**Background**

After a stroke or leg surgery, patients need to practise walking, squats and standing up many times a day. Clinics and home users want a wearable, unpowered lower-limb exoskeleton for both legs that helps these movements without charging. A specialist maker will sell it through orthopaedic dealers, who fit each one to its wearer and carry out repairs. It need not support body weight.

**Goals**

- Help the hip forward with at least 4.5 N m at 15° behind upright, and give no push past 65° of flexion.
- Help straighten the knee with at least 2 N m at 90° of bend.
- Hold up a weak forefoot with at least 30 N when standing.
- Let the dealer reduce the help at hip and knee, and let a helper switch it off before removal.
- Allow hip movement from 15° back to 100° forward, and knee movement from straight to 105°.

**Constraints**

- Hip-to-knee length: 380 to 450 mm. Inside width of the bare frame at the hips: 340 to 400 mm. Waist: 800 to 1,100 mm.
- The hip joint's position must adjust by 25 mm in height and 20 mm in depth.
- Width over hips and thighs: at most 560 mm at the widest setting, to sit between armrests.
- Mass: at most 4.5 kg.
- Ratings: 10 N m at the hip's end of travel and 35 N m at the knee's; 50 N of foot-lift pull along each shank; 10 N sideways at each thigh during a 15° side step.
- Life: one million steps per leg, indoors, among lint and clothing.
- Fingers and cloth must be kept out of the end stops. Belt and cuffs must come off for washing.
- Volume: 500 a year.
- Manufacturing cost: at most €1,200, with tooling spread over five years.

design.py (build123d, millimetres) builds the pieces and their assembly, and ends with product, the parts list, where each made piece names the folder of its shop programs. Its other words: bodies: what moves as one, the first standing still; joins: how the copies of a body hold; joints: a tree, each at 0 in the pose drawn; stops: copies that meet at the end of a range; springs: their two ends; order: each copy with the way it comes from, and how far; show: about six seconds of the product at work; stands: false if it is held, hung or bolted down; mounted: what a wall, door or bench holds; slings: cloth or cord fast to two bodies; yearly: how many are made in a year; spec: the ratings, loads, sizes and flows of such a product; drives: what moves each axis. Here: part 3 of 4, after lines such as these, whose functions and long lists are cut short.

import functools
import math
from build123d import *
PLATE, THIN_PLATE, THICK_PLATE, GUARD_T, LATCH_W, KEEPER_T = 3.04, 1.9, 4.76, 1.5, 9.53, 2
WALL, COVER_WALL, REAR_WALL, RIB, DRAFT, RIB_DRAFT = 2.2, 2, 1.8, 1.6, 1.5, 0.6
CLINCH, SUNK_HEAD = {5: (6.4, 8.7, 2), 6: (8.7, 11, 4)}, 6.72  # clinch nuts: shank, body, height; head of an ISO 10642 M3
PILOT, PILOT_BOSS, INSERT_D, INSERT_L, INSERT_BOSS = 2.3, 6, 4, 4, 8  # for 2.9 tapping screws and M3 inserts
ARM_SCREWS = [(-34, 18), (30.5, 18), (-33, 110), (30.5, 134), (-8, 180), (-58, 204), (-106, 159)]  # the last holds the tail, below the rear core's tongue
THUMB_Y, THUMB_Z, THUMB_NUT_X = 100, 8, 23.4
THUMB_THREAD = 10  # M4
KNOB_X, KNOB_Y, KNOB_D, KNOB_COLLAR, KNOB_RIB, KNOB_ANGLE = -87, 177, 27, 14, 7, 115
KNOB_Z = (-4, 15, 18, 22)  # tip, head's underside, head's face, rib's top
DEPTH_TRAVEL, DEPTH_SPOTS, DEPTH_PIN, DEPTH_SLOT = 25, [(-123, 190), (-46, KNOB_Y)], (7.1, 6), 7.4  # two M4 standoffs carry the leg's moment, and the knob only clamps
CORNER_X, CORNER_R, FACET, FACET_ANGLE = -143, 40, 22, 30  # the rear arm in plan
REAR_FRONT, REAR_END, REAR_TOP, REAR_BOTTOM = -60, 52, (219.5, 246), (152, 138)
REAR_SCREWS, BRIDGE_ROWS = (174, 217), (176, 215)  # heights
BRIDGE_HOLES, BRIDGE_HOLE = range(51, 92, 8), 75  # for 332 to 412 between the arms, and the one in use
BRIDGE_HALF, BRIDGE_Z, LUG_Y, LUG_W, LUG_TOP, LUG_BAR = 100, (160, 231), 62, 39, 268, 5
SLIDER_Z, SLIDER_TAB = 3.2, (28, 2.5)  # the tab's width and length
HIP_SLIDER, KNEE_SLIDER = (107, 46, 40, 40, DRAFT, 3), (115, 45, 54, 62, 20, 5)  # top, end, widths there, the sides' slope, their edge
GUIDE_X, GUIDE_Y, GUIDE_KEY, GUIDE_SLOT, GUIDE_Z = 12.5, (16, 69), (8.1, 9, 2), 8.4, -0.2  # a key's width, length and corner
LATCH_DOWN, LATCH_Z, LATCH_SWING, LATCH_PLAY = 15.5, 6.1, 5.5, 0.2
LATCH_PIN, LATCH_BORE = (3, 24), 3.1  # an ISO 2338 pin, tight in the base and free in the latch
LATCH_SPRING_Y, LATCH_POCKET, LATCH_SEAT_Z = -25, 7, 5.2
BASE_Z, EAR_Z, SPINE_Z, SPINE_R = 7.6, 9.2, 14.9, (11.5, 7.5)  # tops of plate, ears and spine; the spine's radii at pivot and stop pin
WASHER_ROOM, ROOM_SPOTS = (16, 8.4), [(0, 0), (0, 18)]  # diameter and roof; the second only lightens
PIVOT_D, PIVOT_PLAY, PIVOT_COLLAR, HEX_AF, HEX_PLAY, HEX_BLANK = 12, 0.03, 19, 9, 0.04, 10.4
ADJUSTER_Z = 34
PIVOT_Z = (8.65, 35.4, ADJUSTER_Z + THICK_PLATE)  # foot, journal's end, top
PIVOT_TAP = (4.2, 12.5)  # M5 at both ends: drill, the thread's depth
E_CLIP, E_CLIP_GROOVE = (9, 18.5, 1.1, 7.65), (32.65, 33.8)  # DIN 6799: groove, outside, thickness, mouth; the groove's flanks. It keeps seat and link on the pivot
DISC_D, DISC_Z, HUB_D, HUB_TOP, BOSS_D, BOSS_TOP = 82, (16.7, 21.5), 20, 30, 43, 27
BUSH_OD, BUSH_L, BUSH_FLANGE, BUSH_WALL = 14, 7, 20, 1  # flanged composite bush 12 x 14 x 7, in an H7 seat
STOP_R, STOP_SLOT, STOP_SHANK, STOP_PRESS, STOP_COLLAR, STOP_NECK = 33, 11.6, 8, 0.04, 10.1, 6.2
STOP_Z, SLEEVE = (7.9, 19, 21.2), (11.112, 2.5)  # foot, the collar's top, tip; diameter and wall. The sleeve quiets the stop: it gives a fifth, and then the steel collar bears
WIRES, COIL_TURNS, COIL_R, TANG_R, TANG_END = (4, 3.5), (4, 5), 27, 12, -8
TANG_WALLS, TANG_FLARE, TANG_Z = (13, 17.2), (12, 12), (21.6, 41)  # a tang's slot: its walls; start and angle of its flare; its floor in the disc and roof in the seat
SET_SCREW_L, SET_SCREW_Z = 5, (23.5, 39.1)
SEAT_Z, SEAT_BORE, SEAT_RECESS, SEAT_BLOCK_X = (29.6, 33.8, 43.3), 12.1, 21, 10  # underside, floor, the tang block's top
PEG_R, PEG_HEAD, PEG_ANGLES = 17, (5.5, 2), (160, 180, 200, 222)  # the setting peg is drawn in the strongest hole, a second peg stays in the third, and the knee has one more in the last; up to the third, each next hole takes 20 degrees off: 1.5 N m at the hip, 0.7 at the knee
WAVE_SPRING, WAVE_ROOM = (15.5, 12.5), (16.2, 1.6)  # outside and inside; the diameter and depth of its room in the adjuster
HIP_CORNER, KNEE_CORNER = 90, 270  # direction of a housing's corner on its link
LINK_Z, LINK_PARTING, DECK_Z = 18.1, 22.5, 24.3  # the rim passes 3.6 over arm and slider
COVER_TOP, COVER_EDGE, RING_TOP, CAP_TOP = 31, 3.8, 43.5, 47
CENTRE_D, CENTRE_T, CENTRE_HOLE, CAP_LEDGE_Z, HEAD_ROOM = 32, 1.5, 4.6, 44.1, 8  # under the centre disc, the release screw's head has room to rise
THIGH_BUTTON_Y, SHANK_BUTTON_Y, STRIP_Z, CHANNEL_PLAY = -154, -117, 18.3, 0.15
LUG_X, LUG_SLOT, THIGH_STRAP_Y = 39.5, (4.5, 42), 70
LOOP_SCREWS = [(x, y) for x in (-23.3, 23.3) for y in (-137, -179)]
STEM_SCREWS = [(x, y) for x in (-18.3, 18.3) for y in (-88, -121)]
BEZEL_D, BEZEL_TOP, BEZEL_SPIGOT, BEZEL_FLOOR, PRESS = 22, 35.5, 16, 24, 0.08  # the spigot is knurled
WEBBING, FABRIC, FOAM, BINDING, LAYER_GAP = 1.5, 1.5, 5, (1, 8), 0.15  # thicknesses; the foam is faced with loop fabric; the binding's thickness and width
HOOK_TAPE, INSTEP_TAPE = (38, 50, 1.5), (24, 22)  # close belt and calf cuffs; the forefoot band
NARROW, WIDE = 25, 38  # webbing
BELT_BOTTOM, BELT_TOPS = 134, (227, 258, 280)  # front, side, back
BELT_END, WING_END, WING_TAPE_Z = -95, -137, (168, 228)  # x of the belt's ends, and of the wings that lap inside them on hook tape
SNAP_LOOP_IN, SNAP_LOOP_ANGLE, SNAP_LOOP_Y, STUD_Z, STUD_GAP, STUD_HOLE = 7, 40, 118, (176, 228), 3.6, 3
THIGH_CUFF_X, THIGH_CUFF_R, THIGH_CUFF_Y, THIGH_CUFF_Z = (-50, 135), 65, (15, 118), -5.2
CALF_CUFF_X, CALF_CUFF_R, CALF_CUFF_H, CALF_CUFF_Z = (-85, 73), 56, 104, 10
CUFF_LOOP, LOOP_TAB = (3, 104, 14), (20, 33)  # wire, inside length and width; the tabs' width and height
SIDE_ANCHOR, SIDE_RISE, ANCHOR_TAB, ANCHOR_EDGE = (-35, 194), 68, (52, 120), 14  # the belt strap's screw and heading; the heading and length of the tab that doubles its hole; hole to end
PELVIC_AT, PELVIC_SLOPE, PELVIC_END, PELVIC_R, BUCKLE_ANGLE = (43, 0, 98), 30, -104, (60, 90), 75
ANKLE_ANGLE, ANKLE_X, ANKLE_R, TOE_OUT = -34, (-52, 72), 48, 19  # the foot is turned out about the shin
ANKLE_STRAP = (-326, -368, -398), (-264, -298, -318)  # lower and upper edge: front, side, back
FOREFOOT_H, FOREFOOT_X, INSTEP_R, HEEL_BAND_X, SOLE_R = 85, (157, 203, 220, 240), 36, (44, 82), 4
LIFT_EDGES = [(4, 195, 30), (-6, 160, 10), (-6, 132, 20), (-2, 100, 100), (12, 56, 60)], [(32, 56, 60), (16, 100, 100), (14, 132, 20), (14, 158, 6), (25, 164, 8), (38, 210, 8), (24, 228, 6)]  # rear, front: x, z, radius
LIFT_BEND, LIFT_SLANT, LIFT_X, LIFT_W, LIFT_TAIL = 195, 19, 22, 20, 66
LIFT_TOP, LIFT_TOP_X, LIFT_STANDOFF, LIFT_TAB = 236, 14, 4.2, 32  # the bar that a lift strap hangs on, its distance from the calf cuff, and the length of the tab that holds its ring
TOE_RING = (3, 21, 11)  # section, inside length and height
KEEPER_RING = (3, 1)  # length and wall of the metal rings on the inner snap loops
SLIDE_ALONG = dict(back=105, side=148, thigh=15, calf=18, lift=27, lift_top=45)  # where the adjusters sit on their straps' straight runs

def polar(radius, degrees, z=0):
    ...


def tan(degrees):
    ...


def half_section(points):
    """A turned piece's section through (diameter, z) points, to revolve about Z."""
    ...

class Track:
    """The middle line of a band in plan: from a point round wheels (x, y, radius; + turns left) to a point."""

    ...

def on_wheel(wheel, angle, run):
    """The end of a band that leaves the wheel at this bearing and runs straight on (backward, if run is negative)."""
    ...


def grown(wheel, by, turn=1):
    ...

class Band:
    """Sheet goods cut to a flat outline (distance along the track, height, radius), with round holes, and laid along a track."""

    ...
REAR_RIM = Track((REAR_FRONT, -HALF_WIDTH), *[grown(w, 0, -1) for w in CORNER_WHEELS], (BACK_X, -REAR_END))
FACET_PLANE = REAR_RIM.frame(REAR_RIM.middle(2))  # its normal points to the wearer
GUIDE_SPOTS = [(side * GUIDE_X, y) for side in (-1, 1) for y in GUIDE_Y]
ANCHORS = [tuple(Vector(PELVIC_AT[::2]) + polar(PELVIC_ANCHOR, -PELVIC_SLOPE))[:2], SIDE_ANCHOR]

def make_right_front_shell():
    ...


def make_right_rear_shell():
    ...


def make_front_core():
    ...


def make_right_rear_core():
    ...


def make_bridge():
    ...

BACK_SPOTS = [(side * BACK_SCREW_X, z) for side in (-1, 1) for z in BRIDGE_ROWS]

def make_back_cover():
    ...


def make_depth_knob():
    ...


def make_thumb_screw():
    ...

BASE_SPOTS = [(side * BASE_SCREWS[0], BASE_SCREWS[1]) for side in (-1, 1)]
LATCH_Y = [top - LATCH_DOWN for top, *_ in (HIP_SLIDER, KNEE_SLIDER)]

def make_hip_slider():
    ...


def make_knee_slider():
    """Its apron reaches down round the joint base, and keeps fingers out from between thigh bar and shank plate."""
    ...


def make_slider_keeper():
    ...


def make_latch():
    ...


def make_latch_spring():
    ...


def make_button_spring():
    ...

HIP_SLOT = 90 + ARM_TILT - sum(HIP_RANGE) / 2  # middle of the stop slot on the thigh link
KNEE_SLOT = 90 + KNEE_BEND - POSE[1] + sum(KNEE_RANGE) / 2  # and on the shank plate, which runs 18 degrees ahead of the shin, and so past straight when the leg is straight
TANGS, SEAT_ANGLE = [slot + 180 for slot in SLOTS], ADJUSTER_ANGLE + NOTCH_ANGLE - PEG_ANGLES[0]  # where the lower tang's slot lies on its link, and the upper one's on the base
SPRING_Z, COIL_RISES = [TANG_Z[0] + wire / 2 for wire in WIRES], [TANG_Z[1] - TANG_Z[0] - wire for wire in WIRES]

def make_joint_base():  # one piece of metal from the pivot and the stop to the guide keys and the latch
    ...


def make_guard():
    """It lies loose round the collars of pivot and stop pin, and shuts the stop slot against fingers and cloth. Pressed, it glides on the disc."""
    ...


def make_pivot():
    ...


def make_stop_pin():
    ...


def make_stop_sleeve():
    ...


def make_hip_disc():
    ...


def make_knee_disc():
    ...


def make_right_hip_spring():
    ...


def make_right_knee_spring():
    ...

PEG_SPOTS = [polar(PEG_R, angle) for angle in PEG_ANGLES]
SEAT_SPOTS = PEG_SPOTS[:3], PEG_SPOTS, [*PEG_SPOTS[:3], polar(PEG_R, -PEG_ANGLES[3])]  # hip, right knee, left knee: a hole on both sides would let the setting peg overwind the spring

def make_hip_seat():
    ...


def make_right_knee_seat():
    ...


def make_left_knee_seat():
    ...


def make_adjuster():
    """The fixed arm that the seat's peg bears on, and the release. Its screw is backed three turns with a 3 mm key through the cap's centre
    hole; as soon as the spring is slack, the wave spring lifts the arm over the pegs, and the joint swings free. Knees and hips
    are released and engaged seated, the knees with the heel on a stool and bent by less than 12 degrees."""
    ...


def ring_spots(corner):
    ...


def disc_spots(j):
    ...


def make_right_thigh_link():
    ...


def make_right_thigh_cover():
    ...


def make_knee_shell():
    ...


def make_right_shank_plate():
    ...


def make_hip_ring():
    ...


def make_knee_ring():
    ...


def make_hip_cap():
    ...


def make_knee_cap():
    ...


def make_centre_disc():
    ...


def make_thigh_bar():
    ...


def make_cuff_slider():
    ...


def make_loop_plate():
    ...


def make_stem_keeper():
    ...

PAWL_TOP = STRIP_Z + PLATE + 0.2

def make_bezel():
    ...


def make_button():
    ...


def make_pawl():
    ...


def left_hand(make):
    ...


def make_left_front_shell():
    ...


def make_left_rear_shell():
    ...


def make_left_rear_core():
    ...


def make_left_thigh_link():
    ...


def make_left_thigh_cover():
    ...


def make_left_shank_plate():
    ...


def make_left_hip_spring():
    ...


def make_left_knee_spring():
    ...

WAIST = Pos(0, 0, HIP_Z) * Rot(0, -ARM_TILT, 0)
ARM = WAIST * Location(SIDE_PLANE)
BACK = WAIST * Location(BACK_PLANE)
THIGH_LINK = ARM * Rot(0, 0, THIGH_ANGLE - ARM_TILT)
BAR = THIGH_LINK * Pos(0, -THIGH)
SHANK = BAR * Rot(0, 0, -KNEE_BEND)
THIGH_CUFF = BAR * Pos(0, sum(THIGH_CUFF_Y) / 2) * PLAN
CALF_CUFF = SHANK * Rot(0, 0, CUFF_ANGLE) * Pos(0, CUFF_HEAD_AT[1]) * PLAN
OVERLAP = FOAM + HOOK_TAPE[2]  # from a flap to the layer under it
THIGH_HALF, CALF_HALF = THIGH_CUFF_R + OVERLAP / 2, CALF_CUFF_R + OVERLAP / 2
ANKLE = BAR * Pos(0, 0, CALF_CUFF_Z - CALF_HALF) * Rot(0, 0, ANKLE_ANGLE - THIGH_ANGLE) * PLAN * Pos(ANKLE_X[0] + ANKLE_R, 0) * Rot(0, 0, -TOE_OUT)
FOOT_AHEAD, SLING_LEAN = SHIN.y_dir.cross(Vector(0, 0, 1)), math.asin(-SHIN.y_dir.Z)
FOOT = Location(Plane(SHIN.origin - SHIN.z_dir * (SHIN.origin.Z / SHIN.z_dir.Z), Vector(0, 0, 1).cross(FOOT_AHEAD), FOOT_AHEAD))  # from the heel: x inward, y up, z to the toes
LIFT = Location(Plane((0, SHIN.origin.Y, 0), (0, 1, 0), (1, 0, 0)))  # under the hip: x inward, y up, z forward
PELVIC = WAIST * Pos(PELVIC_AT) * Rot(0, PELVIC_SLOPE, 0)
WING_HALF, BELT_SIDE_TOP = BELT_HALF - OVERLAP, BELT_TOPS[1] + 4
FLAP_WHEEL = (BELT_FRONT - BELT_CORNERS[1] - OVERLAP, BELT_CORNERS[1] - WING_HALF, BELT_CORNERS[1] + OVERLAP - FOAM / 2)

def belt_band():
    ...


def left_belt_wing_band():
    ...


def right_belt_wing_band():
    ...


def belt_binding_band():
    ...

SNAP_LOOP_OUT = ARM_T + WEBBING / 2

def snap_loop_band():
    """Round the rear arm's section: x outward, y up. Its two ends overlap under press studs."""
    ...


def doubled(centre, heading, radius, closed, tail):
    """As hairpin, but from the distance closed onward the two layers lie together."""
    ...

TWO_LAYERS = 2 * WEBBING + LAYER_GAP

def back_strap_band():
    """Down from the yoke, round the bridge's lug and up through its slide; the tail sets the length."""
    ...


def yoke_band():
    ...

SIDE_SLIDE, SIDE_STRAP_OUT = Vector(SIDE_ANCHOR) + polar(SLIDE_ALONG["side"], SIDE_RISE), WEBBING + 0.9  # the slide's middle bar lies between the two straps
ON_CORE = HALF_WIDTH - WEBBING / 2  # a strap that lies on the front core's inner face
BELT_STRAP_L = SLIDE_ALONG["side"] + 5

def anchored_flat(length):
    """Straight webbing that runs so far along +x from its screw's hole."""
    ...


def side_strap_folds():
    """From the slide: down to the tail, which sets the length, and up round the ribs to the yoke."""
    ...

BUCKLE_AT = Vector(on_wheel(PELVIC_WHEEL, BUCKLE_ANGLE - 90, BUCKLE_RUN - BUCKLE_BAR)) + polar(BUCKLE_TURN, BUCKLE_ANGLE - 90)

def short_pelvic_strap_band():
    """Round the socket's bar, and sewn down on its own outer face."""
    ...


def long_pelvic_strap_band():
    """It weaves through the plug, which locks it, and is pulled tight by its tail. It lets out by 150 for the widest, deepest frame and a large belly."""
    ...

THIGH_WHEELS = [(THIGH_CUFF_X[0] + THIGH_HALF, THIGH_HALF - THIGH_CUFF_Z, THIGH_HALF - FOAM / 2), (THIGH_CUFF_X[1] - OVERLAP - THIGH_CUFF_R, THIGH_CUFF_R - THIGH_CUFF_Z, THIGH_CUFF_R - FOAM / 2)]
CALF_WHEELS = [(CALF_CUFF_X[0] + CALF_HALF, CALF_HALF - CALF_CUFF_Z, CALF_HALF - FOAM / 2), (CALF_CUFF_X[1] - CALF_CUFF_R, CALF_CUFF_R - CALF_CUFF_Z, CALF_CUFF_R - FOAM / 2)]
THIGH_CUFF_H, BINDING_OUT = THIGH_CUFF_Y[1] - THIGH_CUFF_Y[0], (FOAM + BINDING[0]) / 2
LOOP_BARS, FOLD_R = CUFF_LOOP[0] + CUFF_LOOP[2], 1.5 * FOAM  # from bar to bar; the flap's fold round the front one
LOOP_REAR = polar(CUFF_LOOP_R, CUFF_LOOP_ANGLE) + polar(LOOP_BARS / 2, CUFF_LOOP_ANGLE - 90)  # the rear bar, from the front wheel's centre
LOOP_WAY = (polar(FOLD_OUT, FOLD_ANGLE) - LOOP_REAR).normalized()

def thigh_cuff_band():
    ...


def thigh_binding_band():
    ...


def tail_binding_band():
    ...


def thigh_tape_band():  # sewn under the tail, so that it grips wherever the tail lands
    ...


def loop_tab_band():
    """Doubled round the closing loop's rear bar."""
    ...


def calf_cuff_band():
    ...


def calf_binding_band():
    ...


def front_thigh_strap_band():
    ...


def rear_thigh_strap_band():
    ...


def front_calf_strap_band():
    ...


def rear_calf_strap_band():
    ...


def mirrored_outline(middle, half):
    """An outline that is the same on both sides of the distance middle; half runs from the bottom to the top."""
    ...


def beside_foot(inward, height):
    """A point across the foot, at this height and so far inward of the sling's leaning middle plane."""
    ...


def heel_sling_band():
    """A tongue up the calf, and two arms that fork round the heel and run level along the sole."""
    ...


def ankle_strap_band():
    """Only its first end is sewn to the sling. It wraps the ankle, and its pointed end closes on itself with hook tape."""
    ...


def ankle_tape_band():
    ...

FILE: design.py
def heel_band_band():  # under the foot
    half = ANKLE_R - 1.5 * FABRIC
    wheels = [(*beside_foot(side * (half - SOLE_R), SOLE_R + FABRIC / 2), SOLE_R) for side in (-1, 1)]
    return Band(Track(beside_foot(-half, 30), *wheels, beside_foot(half, 30)), FABRIC, width=HEEL_BAND_X[1] - HEEL_BAND_X[0])


def forefoot_band_band():
    """Under the sole; its two ends lap over the instep, and close with hook tape."""
    half, sole, under = ANKLE_R / math.cos(SLING_LEAN) + FABRIC / 2, TWO_LAYERS + FABRIC / 2, FOREFOOT_H - FABRIC - HOOK_TAPE[2]
    lap, corner = half - INSTEP_R, (half - SOLE_R, sole + SOLE_R, SOLE_R)
    track = Track((lap, under), (-lap, under - INSTEP_R, INSTEP_R), (-corner[0], *corner[1:]), corner, (lap, FOREFOOT_H - INSTEP_R, INSTEP_R), (-lap, FOREFOOT_H))
    end, edge, (rear, waist, front, toe) = track.length / 2, track.legs[6][0] - track.middle(4), FOREFOOT_X
    return Band(track, FABRIC, mirrored_outline(end, [(edge, rear, 10), (edge + 54, waist, 40), (end - 34, waist - 8, 60), (end, waist - 8, 3), (end, front, 3), (end - 34, front, 60), (edge + 35, toe, 20)]))


LIFT_HALF, RING_TURN, RING_SPAN = CALF_HALF + LIFT_STANDOFF, (TOE_RING[0] + WEBBING) / 2 + 0.1, TOE_RING[0] + TOE_RING[2]
LIFT_WHEEL, LIFT_HEADING = (RING_TURN - 20, LIFT_BEND, -20), 270 - LIFT_SLANT
RING_BARS = (RING_TURN + WEBBING / 2, RING_TURN + WEBBING / 2 + RING_SPAN)  # heights
LIFT_KNEE = Vector(on_wheel(LIFT_WHEEL, -LIFT_SLANT, 0)) + polar(RING_TURN, LIFT_HEADING - 90)
RING_X = LIFT_KNEE.X - (LIFT_KNEE.Y - RING_BARS[1]) * tan(LIFT_SLANT)
LIFT_WAIST_X = LIFT_EDGES[0][1][0] + LIFT_W / 2  # where the upper slide sits


def lift_strap_band():
    """It has no hole: each end is doubled round the bar of a ring and held by a slide, so the wearer can thread a spare. The lower tail sets the lift."""
    # Natural rubber of 40 Shore A, just taut in the crouch. It pulls 18 N standing and 23 N at push-off, 46 N a foot, with 0.8 MPa where it is narrowest
    (bar, ease, _), inside = doubled((0, LIFT_TOP), 90, RING_TURN, 12, LIFT_TAIL), grown(LIFT_WHEEL, WEBBING + LAYER_GAP, -1)
    track = Track(on_wheel(inside, -LIFT_SLANT, -SLIDE_ALONG["lift_top"] - 14), inside, grown(ease, 0, -1), grown(bar, 0, -1), LIFT_WHEEL,
                  *doubled((RING_X, RING_BARS[1]), LIFT_HEADING, -RING_TURN, 12, LIFT_TAIL))
    rear, front = ([(track.legs[6][0] + LIFT_TOP - z + max(LIFT_BEND - z, 0) * (1 / math.cos(math.radians(LIFT_SLANT)) - 1), x, r) for x, z, r in edge] for edge in LIFT_EDGES)
    tail = [(0, LIFT_WAIST_X, 4), (28, LIFT_WAIST_X, 10), (track.middle(1), LIFT_TOP_X, 30)]
    return Band(track, WEBBING, [*[(s, x - LIFT_W / 2, r) for s, x, r in tail], *rear, *[(track.length, LIFT_X + side * LIFT_W / 2, 4) for side in (-1, 1)], *front,
                                 *[(s, x + LIFT_W / 2, r) for s, x, r in reversed(tail)]])


def lift_tab_band():
    """Doubled round a lift ring's upper bar, and box-stitched through the calf cuff: x runs out from the cuff."""
    under, over = WEBBING / 2, TWO_LAYERS - WEBBING / 2
    return Band(Track((under, LIFT_TAB), (under + 20, 12, 20), (LIFT_STANDOFF, 0, RING_TURN), (over + 6, 12, -6), (over, LIFT_TAB)), WEBBING, width=LIFT_W)


def toe_strap_band():  # under the foot
    """Between the two toe rings, doubled round each and sewn."""
    bar, ease, end = doubled((LIFT_HALF, RING_BARS[0]), 0, RING_TURN, 10, 45)
    return Band(Track(*[(-x, y, *r) for x, y, *r in (end, ease, bar)], bar, ease, end), WEBBING, width=LIFT_W)


@functools.cache
def make_belt():
    return belt_band().part()


@functools.cache
def make_left_belt_wing():
    return left_belt_wing_band().part()


@functools.cache
def make_right_belt_wing():
    return right_belt_wing_band().part()


@functools.cache
def make_belt_binding():
    return belt_binding_band().part()


@functools.cache
def make_snap_loop():
    return snap_loop_band().part()


@functools.cache
def make_back_strap():
    return back_strap_band().part()


@functools.cache
def make_shoulder_yoke():
    return yoke_band().part()


@functools.cache
def make_belt_strap():
    with BuildPart() as strap:
        extrude(anchored_flat(BELT_STRAP_L), WEBBING / 2, both=True)
    return strap.part


@functools.cache
def make_anchor_tab():  # stitched to the belt strap round the screw's hole
    with BuildPart() as tab:
        extrude(anchored_flat(ANCHOR_TAB[1]), WEBBING / 2, both=True)
    return tab.part


@functools.cache
def make_right_side_strap():
    tail, ribs = side_strap_folds()
    with BuildPart() as strap:
        extrude(Face(Wire.make_polygon([*ribs.line(0), *reversed(tail.line(0))])), WEBBING / 2, both=True)
        for fold in (tail, ribs):
            loft([fold.section(k / 12) for k in range(13)])
            extrude(fold.beyond(), WEBBING / 2, both=True)
    return strap.part


@functools.cache
def make_left_side_strap():
    return left_hand(make_right_side_strap)


@functools.cache
def make_short_pelvic_strap():
    return short_pelvic_strap_band().part()


@functools.cache
def make_long_pelvic_strap():
    return long_pelvic_strap_band().part()


@functools.cache
def make_thigh_cuff():
    return thigh_cuff_band().part()


@functools.cache
def make_thigh_binding():
    return thigh_binding_band().part()


@functools.cache
def make_hook_tape():
    with BuildPart() as tape:
        Box(*HOOK_TAPE)
    return tape.part


@functools.cache
def make_tail_binding():
    return tail_binding_band().part()


@functools.cache
def make_thigh_tape():
    return thigh_tape_band().part()


@functools.cache
def make_ankle_tape():
    return ankle_tape_band().part()


@functools.cache
def make_instep_tape():
    with BuildPart() as tape:
        Box(*INSTEP_TAPE, HOOK_TAPE[2])
    return tape.part


@functools.cache
def make_lift_tab():
    return lift_tab_band().part()


@functools.cache
def make_loop_tab():
    return loop_tab_band().part()


@functools.cache
def make_calf_cuff():
    return calf_cuff_band().part()


@functools.cache
def make_calf_binding():
    return calf_binding_band().part()


@functools.cache
def make_front_thigh_strap():
    return front_thigh_strap_band().part()


@functools.cache
def make_rear_thigh_strap():
    return rear_thigh_strap_band().part()


@functools.cache
def make_front_calf_strap():
    return front_calf_strap_band().part()


@functools.cache
def make_rear_calf_strap():
    return rear_calf_strap_band().part()


@functools.cache
def make_right_heel_sling():
    return heel_sling_band().part()


def make_left_heel_sling():
    return left_hand(make_right_heel_sling)


@functools.cache
def make_ankle_strap():
    return ankle_strap_band().part()


@functools.cache
def make_heel_band():
    return heel_band_band().part()


@functools.cache
def make_forefoot_band():
    return forefoot_band_band().part()


@functools.cache
def make_right_lift_strap():
    return lift_strap_band().part()


@functools.cache
def make_left_lift_strap():
    return left_hand(make_right_lift_strap)


@functools.cache
def make_toe_strap():
    return toe_strap_band().part()


# ---------------------------------------------------------------- bought parts


def screw(head, d, length, key, tip=0.4):
    """A screw from its head's section, which runs from the shank to the top."""
    with BuildPart() as part:
        revolve(half_section([(0, -length), (d - 2 * tip, -length), (d, tip - length), *head, (0, head[-1][1])]), Axis.Z)
        with BuildSketch(Plane.XY.offset(head[-1][1])):
            RegularPolygon(key / 2, 6, major_radius=False)
        extrude(amount=-0.35 * d, mode=Mode.SUBTRACT)
    return part.part


@functools.cache
def make_button_screw(d, length):  # ISO 7380
    head, high = 1.9 * d, 0.55 * d
    return screw([(d, 0), (head, 0), (head, 0.15 * high), (0.9 * head, 0.45 * high), (0.52 * head, high)], d, length, {3: 2, 4: 2.5, 5: 3}[d])


@functools.cache
def make_sunk_screw(length):  # ISO 10642 M3
    return screw([(3, (3 - SUNK_HEAD) / 2), (SUNK_HEAD, 0)], 3, length, 2)


@functools.cache
def make_peg():  # DIN 7984 M3 x 5
    d, high = PEG_HEAD
    return screw([(3, 0), (d, 0), (d, high - 0.2), (d - 0.4, high)], 3, 5, 2)


@functools.cache
def make_set_screw():  # ISO 4026 M3 x 5
    return screw([(3, 0)], 3, SET_SCREW_L, 1.5, 0.35)


@functools.cache
def make_wave_spring():
    (outer, inner), fitted = WAVE_SPRING, ADJUSTER_Z + WAVE_ROOM[1] - E_CLIP_GROOVE[1]
    return make_turned((inner, 0), (outer, 0), (outer, fitted), (inner, fitted))


@functools.cache
def make_e_clip():  # DIN 6799 9, open to +x
    groove, outside, thickness, mouth = E_CLIP
    with BuildPart() as clip:
        with BuildSketch():
            Circle(outside / 2)
            Circle(groove / 2, mode=Mode.SUBTRACT)
            Rectangle(outside, mouth, align=(Align.MIN, Align.CENTER), mode=Mode.SUBTRACT)
        extrude(amount=thickness)
    return clip.part


@functools.cache
def make_tapping_screw(length):  # 2.9 pan head
    with BuildPart() as part:
        revolve(half_section([(0, -length), (0.6, -length), (2.9, 2.3 - length), (2.9, 0), (5.5, 0), (5.5, 1.4), (3.6, 2.4), (0, 2.4)]), Axis.Z)
        with BuildSketch(Plane.XY.offset(2.4)):
            for turn in (0, 90):
                Rectangle(3, 0.7, rotation=turn)
        extrude(amount=-1.4, mode=Mode.SUBTRACT)
    return part.part


@functools.cache
def make_turned(*section):
    with BuildPart() as part:
        revolve(half_section(section), Axis.Z)
    return part.part


@functools.cache
def make_insert():
    return make_turned((3, 0), (INSERT_D, 0), (INSERT_D, -INSERT_L), (3, -INSERT_L))


@functools.cache
def make_dowel(d, length):  # ISO 2338
    return make_turned((0, 0), (0.8 * d, 0), (d, d / 10), (d, length - d / 10), (0.8 * d, length), (0, length))


@functools.cache
def make_standoff():  # M4
    d, length = DEPTH_PIN
    return make_turned((4, 0), (d, 0), (d, length), (4, length))


@functools.cache
def make_clinch_nut(d):
    shank, body, high = CLINCH[d]
    return make_turned((d, -0.9), (shank, -0.9), (shank, 0), (body, 0), (body, high), (d, high))


@functools.cache
def make_bush():
    low = BUSH_WALL - BUSH_L
    return make_turned((PIVOT_D, low), (BUSH_OD - 0.4, low), (BUSH_OD, low + 0.6), (BUSH_OD, 0), (BUSH_FLANGE, 0), (BUSH_FLANGE, BUSH_WALL), (PIVOT_D + 1, BUSH_WALL), (PIVOT_D, BUSH_WALL / 2))


@functools.cache
def make_large_washer():  # ISO 7093 M5
    return make_turned((5.3, 0), (15, 0), (15, 1), (5.3, 1))


@functools.cache
def make_nut(d, across, high):
    with BuildPart() as nut:
        with BuildSketch():
            RegularPolygon(across / 2, 6, major_radius=False)
            Circle(d / 2, mode=Mode.SUBTRACT)
        extrude(amount=high)
    return nut.part


@functools.cache
def make_press_stud():
    """Set and closed, on two layers of webbing; z = 0 is the lower layer's underside."""
    tube, upper, top = STUD_HOLE - 0.2, WEBBING + STUD_GAP, 2 * WEBBING + STUD_GAP
    return make_turned((0, 0.05), (9.5, 0.05), (9.5, 0.45), (tube, 0.45), (tube, WEBBING), (11, WEBBING), (11, upper), (tube, upper), (tube, top), (12, top), (11, top + 0.9), (6.5, top + 1.6), (0, top + 1.6))


@functools.cache
def make_strap_slide(width, thickness):
    """A three-bar slide: the strap runs along x, under the outer bars and over the middle one."""
    thickness -= 0.4
    with BuildPart() as slide:
        with BuildSketch(Plane.XY.offset(thickness / 2)):
            RectangleRounded(20, width + 7, 3)
            Rectangle(14, width + 1, mode=Mode.SUBTRACT)
        extrude(amount=2.2)
        with BuildSketch(Plane.XY.offset(thickness / 2)):
            with GridLocations(0, width + 4, 1, 2):
                Rectangle(14, 3)
        extrude(amount=-thickness - 1.2)
        with BuildSketch(Plane.XY.offset(-thickness / 2)):
            Rectangle(2.5, width + 2)
        extrude(amount=-1.2)
    return slide.part


@functools.cache
def make_strap_keeper():
    length, wall = KEEPER_RING
    with BuildPart() as keeper:
        with BuildSketch(Plane.YZ):
            SlotOverall(NARROW + 2 + 2 * wall, WEBBING + 0.4 + 2 * wall)
            SlotOverall(NARROW + 2, WEBBING + 0.4, mode=Mode.SUBTRACT)
        extrude(amount=length / 2, both=True)
    return keeper.part


@functools.cache
def make_cuff_loop():
    wire, length, width = CUFF_LOOP
    with BuildPart() as loop:
        with BuildSketch():
            SlotOverall(length + width + 2 * wire, width + 2 * wire, rotation=90)
            SlotOverall(length + width, width, rotation=90, mode=Mode.SUBTRACT)
        extrude(amount=wire / 2, both=True)
        fillet(loop.edges().filter_by(Axis.Z, reverse=True), 0.45 * wire)
    return loop.part


@functools.cache
def make_toe_ring():
    bar, length, height = TOE_RING
    with BuildPart() as ring:
        with BuildSketch():
            RectangleRounded(length + 2 * bar, height + 2 * bar, bar + 0.5)
            RectangleRounded(length, height, 0.5, mode=Mode.SUBTRACT)
        extrude(amount=bar / 2, both=True)
        fillet(ring.edges().filter_by(Axis.Z, reverse=True), 0.45 * bar)
    return ring.part


BUCKLE_W, BUCKLE_H, BUCKLE_SOCKET, BUCKLE_PLUG, BUCKLE_POCKET, BUCKLE_SLOT = 43.5, 8.5, 41, 22, 30, (4, WIDE + 1)  # side-release buckle, 38 mm


def buckle_half(length, taper):
    """Plan and side view of the part of a buckle that takes a strap, from x = 0 to length."""
    way, half = math.copysign(1, length), BUCKLE_H / 2
    with BuildPart() as part:
        with BuildSketch():
            with Locations((length / 2 + 0.05 * way, 0)):
                RectangleRounded(abs(length) - 0.1, BUCKLE_W, 3)
            with Locations((length - way * 1.5 * BUCKLE_SLOT[0], 0)):
                Rectangle(*BUCKLE_SLOT, mode=Mode.SUBTRACT)
        extrude(amount=half, both=True)
        with BuildSketch(Plane.XZ):
            Polygon(*[(0, -half), (taper, -half), (length, -1.7), (length, 1.7), (taper, half), (0, half)][:: int(way)], align=None)
        extrude(amount=BUCKLE_W, both=True, mode=Mode.INTERSECT)
    return part.part


@functools.cache
def make_buckle_socket():
    with BuildPart() as socket:
        add(buckle_half(-BUCKLE_SOCKET, -21))
        with Locations((-BUCKLE_POCKET / 2, 0)):
            Box(BUCKLE_POCKET, 36.5, BUCKLE_H - 4, mode=Mode.SUBTRACT)
        with Locations(*[(-18, side * 27) for side in (-1, 1)]):  # bays where fingers reach the prongs
            Cylinder(12, BUCKLE_H, mode=Mode.SUBTRACT)
    return socket.part


@functools.cache
def make_buckle_plug():
    with BuildPart() as plug:
        add(buckle_half(BUCKLE_PLUG, 4.4))
        with Locations((BUCKLE_PLUG - 3.5 * BUCKLE_SLOT[0], 0)):  # the ladder's second slot
            Box(*BUCKLE_SLOT, BUCKLE_H, mode=Mode.SUBTRACT)
        with BuildSketch():
            for side in (-1, 1):  # prongs, each with a shoulder behind the socket's mouth
                Polygon(*[(x, side * y) for x, y in [(1, 14), (1, 18), (-11, 18), (-12, 21), (-20, 20), (-28, 11), (-18, 14)]][::side], align=None)
            with Locations((-11, 0)):
                Rectangle(24, 5)
        extrude(amount=BUCKLE_H / 2 - 2.2, both=True)
    return plug.part


# ---------------------------------------------------------------- assembly

FLIP = Rot(180, 0, 0)
UPPER, LOWER = (ARM, BAR), (THIGH_LINK, SHANK)  # hip, knee
CORNERS, BUTTONS = (HIP_CORNER, KNEE_CORNER), (THIGH_BUTTON_Y, SHANK_BUTTON_Y)
THUMB_TIP = HIP_SLIDER[2] / 2 - (THUMB_Z - SLIDER_Z - 1.5) * tan(DRAFT)
ACROSS = Location(Plane((0, 0, 0), (1, 0, 0), (0, -1, 0)))  # for bands that are drawn in side view


def left(place, flip="x"):
    """The left side's place for a piece at this place on the right; flip is the piece's own axis along which it is symmetric or mirrored."""
    plane = Plane(place)
    origin, x_dir, z_dir = (Vector(v.X, -v.Y, v.Z) for v in (plane.origin, plane.x_dir, plane.z_dir))
    return Location(Plane(origin, x_dir * (-1 if flip == "x" else 1), z_dir * (-1 if flip == "z" else 1)))


def both(*places, flip="x"):
    return [*places, *[left(place, flip) for place in places]]


def at_spots(frame, spots, z, turn=Location()):
    return [frame * Pos(x, y, z) * turn for x, y, *_ in spots]


def on_joints(frames, where, flip="x"):
    """Places on right hip, right knee, left hip and left knee; where(j) gives one or a list in the frame of joint j."""
    spots = [where(j) if callable(where) else where for j in (0, 1)]
    return both(*[frame * spot for frame, some in zip(frames, spots) for spot in (some if isinstance(some, list) else [some])], flip=flip)


def along_x(x, y, z):
    return Location(Plane((x, y, z), (0, 1, 0), (1, 0, 0)))

def round_rear_arm(s):
    along = REAR_RIM.frame(s)
    return WAIST * Location(Plane(along.origin, -along.z_dir, along.x_dir))


def on_bearing(centre, radius, angle, z=0):
    """A place on a band's wheel, with z outward."""
    return Location(Plane(Vector(centre[:2]) + polar(radius, angle, z), polar(1, angle + 90), polar(1, angle)))


def on_band(band, leg, run, turn=Location()):
    """A place so far past the start of one leg of a strap."""
    return Location(band.track.frame(band.track.legs[leg][0] + run)) * turn


HERE, BETWEEN = Location(), Pos(0, 0, (WEBBING + LAYER_GAP) / 2)  # from the middle of one layer of webbing to the middle of two
BRIDGE_SPOTS = [(side * BRIDGE_HOLE, z) for side in (1, -1) for z in BRIDGE_ROWS]
SNAP_LOOPS = both(round_rear_arm(REAR_RIM.legs[3][0] + CORNER_R * math.radians(SNAP_LOOP_ANGLE - FACET_ANGLE)), round_rear_arm(REAR_RIM.length + REAR_END - SNAP_LOOP_Y), flip="z")
BACK_STRAPS = both(WAIST * Pos(0, -LUG_Y, 0) * ACROSS, flip="z")
BUCKLE = PELVIC * Location(Plane(BUCKLE_AT, polar(1, BUCKLE_ANGLE), polar(1, BUCKLE_ANGLE - 90)))
THIGH_STRAP = THIGH_CUFF * Pos(0, 0, THIGH_STRAP_Y - sum(THIGH_CUFF_Y) / 2)
ON_ANCHOR = WAIST * Pos(0, -ON_CORE, 0) * ACROSS * Pos(SIDE_ANCHOR)
BELT_STRAP = ON_ANCHOR * Rot(0, 0, SIDE_RISE)
SIDE_STRAP = BELT_STRAP * Pos(SLIDE_ALONG["side"], 0, SIDE_STRAP_OUT)
ANCHOR_WASHERS = [ARM * Pos(x, y, -layers * WEBBING) * FLIP for (x, y), layers in zip(ANCHORS, (1, 2))]
LIFT_STRAPS = [LIFT * Pos(side * LIFT_HALF, 0) for side in (-1, 1)]
CUFF_SLIDES = both(THIGH_STRAP * on_band(front_thigh_strap_band(), 8, SLIDE_ALONG["thigh"]), CALF_CUFF * on_band(rear_calf_strap_band(), 8, SLIDE_ALONG["calf"], FLIP))
HOOK_TAPES = [*both(CALF_CUFF * on_bearing(CALF_WHEELS[1], CALF_WHEELS[1][2] + OVERLAP / 2, 90) * Pos(21, 0)),
              *[WAIST * on_bearing(FLAP_WHEEL, FLAP_WHEEL[2] - OVERLAP / 2, 0, (BELT_BOTTOM + BELT_TOPS[0]) / 2) * Pos(x, 0) for x in (20, 60)],
              *both(*[WAIST * Pos((BELT_END + WING_END) / 2, -WING_HALF - HOOK_TAPE[2] / 2, z) * ACROSS for z in WING_TAPE_Z])]
CUFF_LOOP_AT = THIGH_CUFF * Location(Plane(Vector(THIGH_WHEELS[1][:2]) + LOOP_REAR + LOOP_WAY * (LOOP_BARS / 2), LOOP_WAY, LOOP_WAY.cross(Vector(0, 0, 1))))
THIGH_EDGES = both(*[THIGH_CUFF * Pos(0, 0, side * (THIGH_CUFF_H - BINDING[1]) / 2) for side in (1, -1)], flip="z")
LIFT_TABS = both(*[LIFT * Pos(side * CALF_HALF, LIFT_TOP + RING_SPAN, LIFT_TOP_X) * Rot(0, 90 - 90 * side, 0) for side in (-1, 1)], flip="z")
LIFT_SLIDES = [on_band(lift_strap_band(), leg, run, BETWEEN * Pos(0, x)) for leg, run, x in ((9, -SLIDE_ALONG["lift"], LIFT_X), (8, SLIDE_ALONG["lift_top"], LIFT_WAIST_X))]
FOREFOOT = FOOT * Pos(beside_foot(0, 9)[0], 0)
STRAP_KEEPERS = [loop * Location(snap_loop_band().track.frame(snap_loop_band().track.middle(leg), 0, -0.1)) for loop in SNAP_LOOPS[1::2] for leg in (1, 7)]
DISC_TANGS, SEATS = [link * Rot(0, 0, tang) for link, tang in zip(LOWER, TANGS)], [base * Rot(0, 0, SEAT_ANGLE) for base in UPPER]
SPRING_AT = [tang * Pos(0, 0, z) for tang, z in zip(DISC_TANGS, SPRING_Z)]

if __name__ == "__main__":
    insert, sunk_screw, shell_screw, pivot_screw = make_insert(), make_sunk_screw(8), make_tapping_screw(9.5), make_button_screw(5, 10)
    assembly = Compound(children=[
        BACK * Pos(0, 0, -PLATE / 2) * make_bridge(),  # Bridge-1
        BACK * make_back_cover(),  # Back cover-1
        *[place * shell_screw for place in at_spots(BACK, BACK_SPOTS, -PLATE, FLIP)],  # Back cover screw
        WAIST * make_right_rear_core(),  # Right rear core-1
        left(WAIST) * make_left_rear_core(),  # Left rear core-1
        *[place * make_clinch_nut(5) for place in at_spots(BACK, BRIDGE_SPOTS, PLATE)],  # Bridge nut
        *[place * pivot_screw for place in at_spots(BACK, BRIDGE_SPOTS, -PLATE, FLIP)],  # Bridge screw
        WAIST * make_right_rear_shell(),  # Right rear shell-1
        left(WAIST) * make_left_rear_shell(),  # Left rear shell-1
        *[place * shell_screw for place in both(*[WAIST * Location(FACET_PLANE) * Pos(0, z) for z in REAR_SCREWS])],  # Rear shell screw
        *[place * make_front_core() for place in both(ARM * Pos(0, 0, PLATE / 2), flip="z")],  # Front core
        ARM * make_right_front_shell(),  # Right front shell-1
        left(ARM) * make_left_front_shell(),  # Left front shell-1
        *[place * shell_screw for place in both(*at_spots(ARM, ARM_SCREWS, 0, FLIP))],  # Front shell screw
        *[place * make_clinch_nut(6) for place in both(ARM * Pos(KNOB_X, KNOB_Y) * FLIP)],  # Knob nut
        *[place * make_standoff() for place in both(*at_spots(ARM, DEPTH_SPOTS, 0))],  # Depth pin
        *[place * make_clinch_nut(5) for place in both(*at_spots(ARM, ANCHORS, PLATE))],  # Anchor nut
        *[place * make_large_washer() for place in both(*ANCHOR_WASHERS)],  # Anchor washer
        *[place * Pos(0, 0, 1) * pivot_screw for place in both(*ANCHOR_WASHERS)],  # Anchor screw
        *[place * make_depth_knob() for place in both(ARM * Pos(KNOB_X, KNOB_Y) * Rot(0, 0, KNOB_ANGLE))],  # Depth knob
        *[place * make_nut(4, 7, 3.2) for place in both(ARM * along_x(THUMB_NUT_X + 0.1, THUMB_Y, THUMB_Z) * Rot(0, 0, 90))],  # Thumb nut
        *[place * make_thumb_screw() for place in both(ARM * along_x(THUMB_TIP, THUMB_Y, THUMB_Z))],  # Thumb screw
        *[place * make_hip_slider() for place in both(ARM)],  # Hip slider
        *[place * make_knee_slider() for place in both(BAR)],  # Knee slider
        *[place * insert for place in on_joints(UPPER, at_spots(HERE, BASE_SPOTS, BASE_Z, FLIP))],  # Slider insert
        *[place * make_slider_keeper() for place in on_joints(UPPER, Pos(0, 0, GUIDE_Z - KEEPER_T / 2))],  # Slider keeper
        *[place * make_button_screw(3, 8) for place in on_joints(UPPER, at_spots(HERE, GUIDE_SPOTS, GUIDE_Z - KEEPER_T, FLIP))],  # Keeper screw
        *[place * make_latch() for place in on_joints(UPPER, lambda j: along_x(0, LATCH_Y[j], 0), "z")],  # Latch
        *[place * make_dowel(*LATCH_PIN) for place in on_joints(UPPER, lambda j: along_x(-LATCH_PIN[1] / 2, LATCH_Y[j], LATCH_Z))],  # Latch pin
        *[place * make_latch_spring() for place in on_joints(UPPER, lambda j: Pos(0, LATCH_Y[j] + LATCH_SPRING_Y, LATCH_SEAT_Z))],  # Latch spring
        *[place * make_joint_base() for place in on_joints(UPPER, HERE)],  # Joint base
        *[place * sunk_screw for place in on_joints(UPPER, at_spots(HERE, BASE_SPOTS, SLIDER_Z, FLIP))],  # Base screw
        *[place * make_guard() for place in on_joints(UPPER, Pos(0, 0, SPINE_Z + GUARD_T / 2))],  # Guard
        *[place * make_pivot() for place in on_joints(UPPER, HERE)],  # Pivot
        *[place * make_large_washer() for place in on_joints(UPPER, Pos(0, 0, WASHER_ROOM[1]) * FLIP)],  # Pivot washer
        *[place * pivot_screw for place in on_joints(UPPER, Pos(0, 0, WASHER_ROOM[1] - 1) * FLIP)],  # Pivot screw
        *[place * make_stop_pin() for place in on_joints(UPPER, Pos(0, STOP_R))],  # Stop pin
        *[place * make_stop_sleeve() for place in on_joints(UPPER, Pos(0, STOP_R, STOP_Z[1]))],  # Stop sleeve
        *[place * make_hip_disc() for place in both(THIGH_LINK * Rot(0, 0, HIP_SLOT), flip="y")],  # Hip disc
        *[place * make_knee_disc() for place in both(SHANK * Rot(0, 0, KNEE_SLOT), flip="y")],  # Knee disc
        *[place * make_bush() for place in on_joints(LOWER, [Pos(0, 0, DISC_Z[0] + BUSH_WALL) * FLIP, Pos(0, 0, HUB_TOP)])],  # Bush
        *[place * insert for place in on_joints(LOWER, lambda j: at_spots(HERE, disc_spots(j), DISC_Z[1], FLIP))],  # Disc insert
        *[place * make_sunk_screw(10) for place in on_joints(LOWER, lambda j: at_spots(HERE, disc_spots(j), DISC_Z[0], FLIP))],  # Disc screw
        SPRING_AT[0] * make_right_hip_spring(),  # Right hip spring-1
        left(SPRING_AT[0]) * make_left_hip_spring(),  # Left hip spring-1
        SPRING_AT[1] * make_right_knee_spring(),  # Right knee spring-1
        left(SPRING_AT[1]) * make_left_knee_spring(),  # Left knee spring-1
        *[place * make_set_screw() for place in on_joints(DISC_TANGS, lambda j: along_x(TANG_WALLS[0] + WIRES[j] + SET_SCREW_L, 0, SET_SCREW_Z[0]))],  # Disc set screw
        *[place * make_set_screw() for place in on_joints(SEATS, lambda j: along_x(TANG_WALLS[0] + WIRES[j] + SET_SCREW_L, 0, SET_SCREW_Z[1]))],  # Seat set screw
        *[place * make_hip_seat() for place in both(SEATS[0], flip="y")],  # Hip seat
        SEATS[1] * make_right_knee_seat(),  # Right knee seat-1
        left(SEATS[1], "y") * make_left_knee_seat(),  # Left knee seat-1
        *[place * make_peg() for place in on_joints(SEATS, at_spots(HERE, PEG_SPOTS[::2], SEAT_Z[1]))],  # Peg
        *[place * make_peg() for place in both(*at_spots(SEATS[1], PEG_SPOTS[3:], SEAT_Z[1]))],  # Knee peg
        *[place * make_e_clip() for place in on_joints(SEATS, Pos(0, 0, E_CLIP_GROOVE[1] - E_CLIP[2]) * Rot(0, 0, 90), "y")],  # E-clip
        *[place * make_wave_spring() for place in on_joints(UPPER, Pos(0, 0, E_CLIP_GROOVE[1]))],  # Wave spring
        *[place * make_adjuster() for place in on_joints(UPPER, Pos(0, 0, ADJUSTER_Z))],  # Adjuster
        *[place * make_large_washer() for place in on_joints(UPPER, Pos(0, 0, PIVOT_Z[2]))],  # Adjuster washer
        *[place * make_button_screw(5, 12) for place in on_joints(UPPER, Pos(0, 0, PIVOT_Z[2] + 1))],  # Adjuster screw
        THIGH_LINK * make_right_thigh_link(),  # Right thigh link-1
        left(THIGH_LINK) * make_left_thigh_link(),  # Left thigh link-1
        THIGH_LINK * make_right_thigh_cover(),  # Right thigh cover-1
        left(THIGH_LINK) * make_left_thigh_cover(),  # Left thigh cover-1
        SHANK * make_right_shank_plate(),  # Right shank plate-1
        left(SHANK) * make_left_shank_plate(),  # Left shank plate-1
        *[place * make_knee_shell() for place in both(SHANK)],  # Knee shell
        *[place * make_hip_ring() for place in both(THIGH_LINK)],  # Hip ring
        *[place * make_knee_ring() for place in both(SHANK)],  # Knee ring
        *[place * make_tapping_screw(13) for place in on_joints(LOWER, lambda j: at_spots(HERE, ring_spots(CORNERS[j]), DISC_Z[1], FLIP))],  # Ring screw
        *[place * make_hip_cap() for place in both(THIGH_LINK)],  # Hip cap
        *[place * make_knee_cap() for place in both(SHANK)],  # Knee cap
        *[place * make_centre_disc() for place in on_joints(LOWER, Pos(0, 0, CAP_TOP - CENTRE_T / 2))],  # Centre disc
        *[place * make_thigh_bar() for place in both(THIGH_LINK)],  # Thigh bar
        *[place * make_cuff_slider() for place in both(SHANK * Pos(0, 0, STRIP_Z + PLATE / 2), flip="z")],  # Cuff slider
        *[place * make_loop_plate() for place in both(THIGH_LINK * Pos(0, 0, LINK_Z - THIN_PLATE / 2), flip="z")],  # Loop plate
        *[place * make_stem_keeper() for place in both(SHANK * Pos(0, 0, LINK_Z - THIN_PLATE / 2))],  # Stem keeper
        *[place * insert for place in on_joints(LOWER, lambda j: at_spots(HERE, (LOOP_SCREWS, STEM_SCREWS)[j], LINK_Z, FLIP))],  # Plate insert
        *[place * make_button_screw(3, 6) for place in on_joints(LOWER, lambda j: at_spots(HERE, (LOOP_SCREWS, STEM_SCREWS)[j], LINK_Z - THIN_PLATE, FLIP))],  # Plate screw
        *[place * make_bezel() for place in on_joints(LOWER, lambda j: Pos(0, BUTTONS[j]))],  # Bezel
        *[place * make_button() for place in on_joints(LOWER, lambda j: Pos(0, BUTTONS[j]))],  # Button
        *[place * make_button_spring() for place in on_joints(LOWER, lambda j: Pos(0, BUTTONS[j], BEZEL_FLOOR))],  # Button spring
        *[place * make_pawl() for place in on_joints(LOWER, lambda j: Pos(0, BUTTONS[j], PAWL_TOP - PLATE))],  # Pawl
        *[place * sunk_screw for place in on_joints(LOWER, lambda j: Pos(0, BUTTONS[j], PAWL_TOP - PLATE) * FLIP)],  # Pawl screw
        WAIST * make_belt(),  # Belt-1
        WAIST * make_right_belt_wing(),  # Right belt wing-1
        WAIST * make_left_belt_wing(),  # Left belt wing-1
        WAIST * make_belt_binding(),  # Belt binding-1
        *[place * make_snap_loop() for place in SNAP_LOOPS],  # Snap loop
        *[place * along_x(SNAP_LOOP_OUT - WEBBING / 2, z, 0) * make_press_stud() for place in SNAP_LOOPS for z in STUD_Z],  # Press stud
        *[place * make_strap_keeper() for place in STRAP_KEEPERS],  # Strap keeper
        *[place * make_back_strap() for place in BACK_STRAPS],  # Back strap
        WAIST * ACROSS * make_shoulder_yoke(),  # Shoulder yoke-1
        *[place * make_belt_strap() for place in both(BELT_STRAP, flip="z")],  # Belt strap
        *[place * make_anchor_tab() for place in both(ON_ANCHOR * Pos(0, 0, -WEBBING) * Rot(0, 0, ANCHOR_TAB[0] + 180), flip="z")],  # Anchor tab
        SIDE_STRAP * make_right_side_strap(),  # Right side strap-1
        left(SIDE_STRAP) * make_left_side_strap(),  # Left side strap-1
        PELVIC * make_short_pelvic_strap(),  # Short pelvic strap-1
        PELVIC * make_long_pelvic_strap(),  # Long pelvic strap-1
        BUCKLE * make_buckle_socket(),  # Buckle socket-1
        BUCKLE * make_buckle_plug(),  # Buckle plug-1
        *[place * make_thigh_cuff() for place in both(THIGH_CUFF, flip="z")],  # Thigh cuff
        *[place * make_thigh_binding() for place in THIGH_EDGES],  # Thigh binding
        *[place * make_tail_binding() for place in THIGH_EDGES],  # Tail binding
        *[place * make_thigh_tape() for place in both(THIGH_CUFF, flip="z")],  # Thigh tape
        *[place * make_cuff_loop() for place in both(CUFF_LOOP_AT)],  # Cuff loop
        *[place * make_loop_tab() for place in both(*[THIGH_CUFF * Pos(0, 0, side * LOOP_TAB[1]) for side in (1, -1)], flip="z")],  # Loop tab
        *[place * make_hook_tape() for place in HOOK_TAPES],  # Hook tape
        *[place * make_front_thigh_strap() for place in both(THIGH_STRAP, flip="z")],  # Front thigh strap
        *[place * make_rear_thigh_strap() for place in both(THIGH_STRAP, flip="z")],  # Rear thigh strap
        *[place * make_calf_cuff() for place in both(CALF_CUFF, flip="z")],  # Calf cuff
        *[place * make_calf_binding() for place in both(*[CALF_CUFF * Pos(0, 0, side * (CALF_CUFF_H - BINDING[1]) / 2) for side in (1, -1)], flip="z")],  # Calf binding
        *[place * make_front_calf_strap() for place in both(CALF_CUFF, flip="z")],  # Front calf strap
        *[place * make_rear_calf_strap() for place in both(CALF_CUFF, flip="z")],  # Rear calf strap
        ANKLE * make_right_heel_sling(),  # Right heel sling-1
        left(ANKLE) * make_left_heel_sling(),  # Left heel sling-1
        *[place * make_ankle_strap() for place in both(ANKLE, flip="y")],  # Ankle strap
        *[place * make_ankle_tape() for place in both(ANKLE * Pos(0, 0, (ANKLE_STRAP[0][2] + ANKLE_STRAP[1][2]) / 2), flip="y")],  # Ankle tape
        *[place * make_heel_band() for place in both(FOOT * Pos(0, 0, sum(HEEL_BAND_X) / 2), flip="z")],  # Heel band
        *[place * make_forefoot_band() for place in both(FOREFOOT)],  # Forefoot band
        *[place * make_instep_tape() for place in both(FOREFOOT * Pos(0, FOREFOOT_H - (FABRIC + HOOK_TAPE[2]) / 2, FOREFOOT_X[2] - 1.5 - INSTEP_TAPE[1] / 2) * ACROSS)],  # Instep tape
        *[place * make_lift_tab() for place in LIFT_TABS],  # Lift tab
        *[place * make_toe_ring() for place in both(*[strap * Pos(0, LIFT_TOP + RING_SPAN / 2, LIFT_TOP_X) * Rot(0, 90, 0) for strap in LIFT_STRAPS])],  # Lift ring
        *[place * make_toe_strap() for place in both(LIFT * Pos(RING_X, 0, LIFT_X))],  # Toe strap
        *[place * make_toe_ring() for place in both(*[strap * Pos(RING_X, sum(RING_BARS) / 2, LIFT_X) * Rot(0, 90, 0) for strap in LIFT_STRAPS])],  # Toe ring
        *[place * make_right_lift_strap() for place in LIFT_STRAPS],  # Right lift strap
        *[left(place) * make_left_lift_strap() for place in LIFT_STRAPS],  # Left lift strap
        *[place * make_strap_slide(LIFT_W, TWO_LAYERS) for place in both(*[strap * slide for slide in LIFT_SLIDES for strap in LIFT_STRAPS])],  # Lift slide
        *[place * make_strap_slide(NARROW, TWO_LAYERS) for place in both(BACK_STRAPS[0] * on_band(back_strap_band(), 1, -SLIDE_ALONG["back"], BETWEEN))],  # Back slide
        *[place * make_strap_slide(NARROW, WEBBING) for place in both(SIDE_STRAP)],  # Side slide
        *[place * make_strap_slide(WIDE, WEBBING) for place in CUFF_SLIDES],  # Cuff slide
    ])


def units(name, unit, each=1):
    """The copies of a piece that belong to one side (0, 1) or one joint (0 to 3), which has each of them."""
    return [f"{name}-{unit * each + k + 1}" for k in range(each)]


def point(side, frame, x=0, y=0, z=0):
    spot = (frame * Pos(x, y, z)).position
    return [round(v, 3) for v in (spot.X, -spot.Y if side else spot.Y, spot.Z)]


def way(side, frame, x=0, y=0, z=0):
    plane = Plane(frame)
    ahead = plane.x_dir * x + plane.y_dir * y + plane.z_dir * z
    return [round(v, 6) for v in (ahead.X, -ahead.Y if side else ahead.Y, ahead.Z)]


def made(name, material, finish, **more):
    return {name: {"folder": name.lower().replace(" ", "_"), "material": material, "finish": finish, **more}}


def handed(name, material, finish, **more):
    return made(f"Right {name}", material, finish, **more) | made(f"Left {name}", material, finish, **more)


def bought(what, *names, **more):
    return {name: {"bought": what, **more} for name in names}


def thread(male, d, pitch, start, end, at=(0, 0)):
    return {"male": male, "d": d, "pitch": pitch, "from": [*at, start], "to": [*at, end]}


def set_screw_thread(side, z):
    return {"male": False, "d": 3, "pitch": 0.5, "from": [side * BOSS_D / 2, 0, z], "to": [side * TANG_WALLS[1], 0, z]}


def seat_threads(spots):
    return [set_screw_thread(1, SET_SCREW_Z[1]), *[thread(False, 3, 0.5, SEAT_Z[1], SEAT_Z[0], tuple(spot)[:2]) for spot in spots]]


# The frame has no hinge for sideways swing: cores, joint bases, ribbed thigh links and thigh bars spring for it. So cores and bars are of 7075:
# a step aside gives 140 MPa at the cores' worst notch, and they yield at three and a half times that
SHEET, ALLOY, HARD_ALLOY, STAINLESS, NYLON, RUBBER = "aluminium 5052-H32", "aluminium 6061-T6", "aluminium 7075-T6", "stainless steel 303", "PA6-GF30", "rubber NR"
WHITE, GREY, BLUE, BLACK, NAVY = "#f2f0ec plastic", "#5f6162 plastic", "#2a2378 plastic", "#121212 fabric", "#1c2040 fabric"
PIECES = (
    made("Bridge", ALLOY, "black anodised") | made("Back cover", "PC-ABS", "#161616 plastic") | handed("rear core", HARD_ALLOY, "dark grey anodised aluminium") | made("Front core", HARD_ALLOY, "dark grey anodised aluminium")
    | handed("rear shell", "PC-ABS", WHITE) | handed("front shell", "PC-ABS", WHITE)
    | made("Depth knob", ALLOY, "black anodised", threads=[thread(True, 6, 1, KNOB_Z[0], 2 * PLATE - 1.6)])
    | made("Thumb screw", STAINLESS, "stainless steel", threads=[thread(True, 4, 0.7, 0, THUMB_THREAD)])
    | made("Hip slider", NYLON, WHITE) | made("Knee slider", NYLON, WHITE) | made("Slider keeper", "acetal (POM)", "#161616 plastic")
    | made("Latch", ALLOY, "aluminium") | made("Latch spring", "stainless steel 304", "stainless steel")
    | made("Joint base", ALLOY, "dark grey anodised aluminium", threads=[thread(False, 3, 0.5, GUIDE_Z, BASE_Z, spot) for spot in GUIDE_SPOTS])
    | made("Guard", "acetal (POM)", "#161616 plastic") | made("Stop pin", STAINLESS, "stainless steel") | made("Stop sleeve", "TPU", "#161616 rubber")
    | made("Pivot", STAINLESS, "stainless steel", threads=[thread(False, 5, 0.8, PIVOT_Z[0], PIVOT_Z[0] + PIVOT_TAP[1]), thread(False, 5, 0.8, PIVOT_Z[2], PIVOT_Z[2] - PIVOT_TAP[1])])
    | made("Hip disc", ALLOY, "aluminium", threads=[set_screw_thread(-1, SET_SCREW_Z[0])]) | made("Knee disc", ALLOY, "aluminium", threads=[set_screw_thread(-1, SET_SCREW_Z[0])])
    | made("Hip seat", HARD_ALLOY, "aluminium", threads=seat_threads(SEAT_SPOTS[0]))
    | made("Right knee seat", HARD_ALLOY, "aluminium", threads=seat_threads(SEAT_SPOTS[1])) | made("Left knee seat", HARD_ALLOY, "aluminium", threads=seat_threads(SEAT_SPOTS[2]))
    | made("Adjuster", HARD_ALLOY, "aluminium")
    | handed("hip spring", "spring steel", "blackened steel") | handed("knee spring", "spring steel", "blackened steel")
    | handed("thigh link", NYLON, GREY) | handed("thigh cover", "PC-ABS", WHITE) | handed("shank plate", NYLON, GREY) | made("Knee shell", "PC-ABS", WHITE)
    | made("Hip ring", "ABS", BLUE) | made("Knee ring", "ABS", BLUE) | made("Hip cap", "ABS", WHITE) | made("Knee cap", "ABS", WHITE) | made("Centre disc", "ABS", WHITE)
    | made("Thigh bar", HARD_ALLOY, "aluminium") | made("Cuff slider", ALLOY, "aluminium") | made("Loop plate", SHEET, "#f2f0ec paint") | made("Stem keeper", SHEET, "aluminium")
    | made("Bezel", ALLOY, "aluminium") | made("Button", ALLOY, "aluminium") | made("Button spring", "stainless steel 304", "stainless steel") | made("Pawl", "stainless steel 304", "stainless steel")
    | made("Belt", "foam", BLACK) | handed("belt wing", "foam", BLACK) | made("Anchor tab", "fabric", BLACK)
    | made("Belt binding", "fabric", NAVY) | made("Snap loop", "fabric", BLACK) | made("Back strap", "fabric", BLACK) | made("Shoulder yoke", "foam", BLACK)
    | made("Belt strap", "fabric", BLACK) | handed("side strap", "fabric", BLACK) | made("Short pelvic strap", "fabric", BLACK) | made("Long pelvic strap", "fabric", BLACK)
    | made("Thigh cuff", "foam", BLACK) | made("Thigh binding", "fabric", NAVY) | made("Front thigh strap", "fabric", BLACK) | made("Rear thigh strap", "fabric", BLACK)
    | made("Calf cuff", "foam", BLACK) | made("Calf binding", "fabric", NAVY) | made("Front calf strap", "fabric", BLACK) | made("Rear calf strap", "fabric", BLACK)
    | handed("heel sling", "fabric", "#1b222e fabric") | made("Ankle strap", "fabric", BLACK) | made("Heel band", "fabric", BLACK) | made("Forefoot band", "fabric", BLACK)
    | made("Loop tab", "fabric", BLACK) | made("Hook tape", "fabric", BLACK) | made("Thigh tape", "fabric", BLACK) | made("Ankle tape", "fabric", BLACK) | made("Instep tape", "fabric", BLACK)
    | made("Tail binding", "fabric", NAVY) | made("Toe strap", "fabric", BLACK) | made("Lift tab", "fabric", BLACK) | handed("lift strap", RUBBER, "#c6bd80 rubber")
    | bought("TAPPING 2.9x9.5", "Back cover screw", "Rear shell screw", "Front shell screw") | bought("TAPPING 2.9x13", "Ring screw")
    # Machine screws go in with medium threadlocker; peg and adjuster screw, which the fitter turns, have a nylon patch. Clinch fasteners are of the hardened kind, for sheet to 90 HRB
    | bought("ISO7380 M3x6", "Plate screw") | bought("ISO7380 M3x8", "Keeper screw") | bought("ISO7380 M5x10", "Bridge screw", "Pivot screw", "Anchor screw")
    | bought("ISO7380 M5x12", "Adjuster screw") | bought("ISO10642 M3x8", "Base screw", "Pawl screw") | bought("ISO10642 M3x10", "Disc screw")
    | bought("INSERT M3x4", "Slider insert", "Disc insert", "Plate insert") | bought("CLINCH M5", "Bridge nut", "Anchor nut") | bought("CLINCH M6", "Knob nut") | bought("ISO4032 M4", "Thumb nut")
    | bought("STANDOFF M4x6", "Depth pin") | bought("ISO2338 3x24", "Latch pin") | bought("ISO4026 M3x5", "Disc set screw", "Seat set screw") | bought("DIN6799 9", "E-clip")
    | bought("low-head socket screw DIN 7984 M3 x 5, steel 08.8", "Peg", "Knee peg", material="steel", finish="zinc steel", grams=0.55, threads=[thread(True, 3, 0.5, 0, -5)])
    | bought("crest-to-crest wave spring with shim ends, 15.5 x 12.5, free height 4.6, 8.4 N/mm", "Wave spring", material="stainless spring steel", finish="stainless steel", grams=0.4)
    | bought("flanged composite bush 12 x 14 x 7, flange 20", "Bush", material="mild steel strip with sintered bronze and PTFE lining", finish="tin-plated steel", grams=3.35)
    | bought("large or penny washer ISO7093 M5, 15 x 1, zinc steel", "Pivot washer", "Adjuster washer", "Anchor washer", material="steel", finish="zinc steel", grams=1.2)
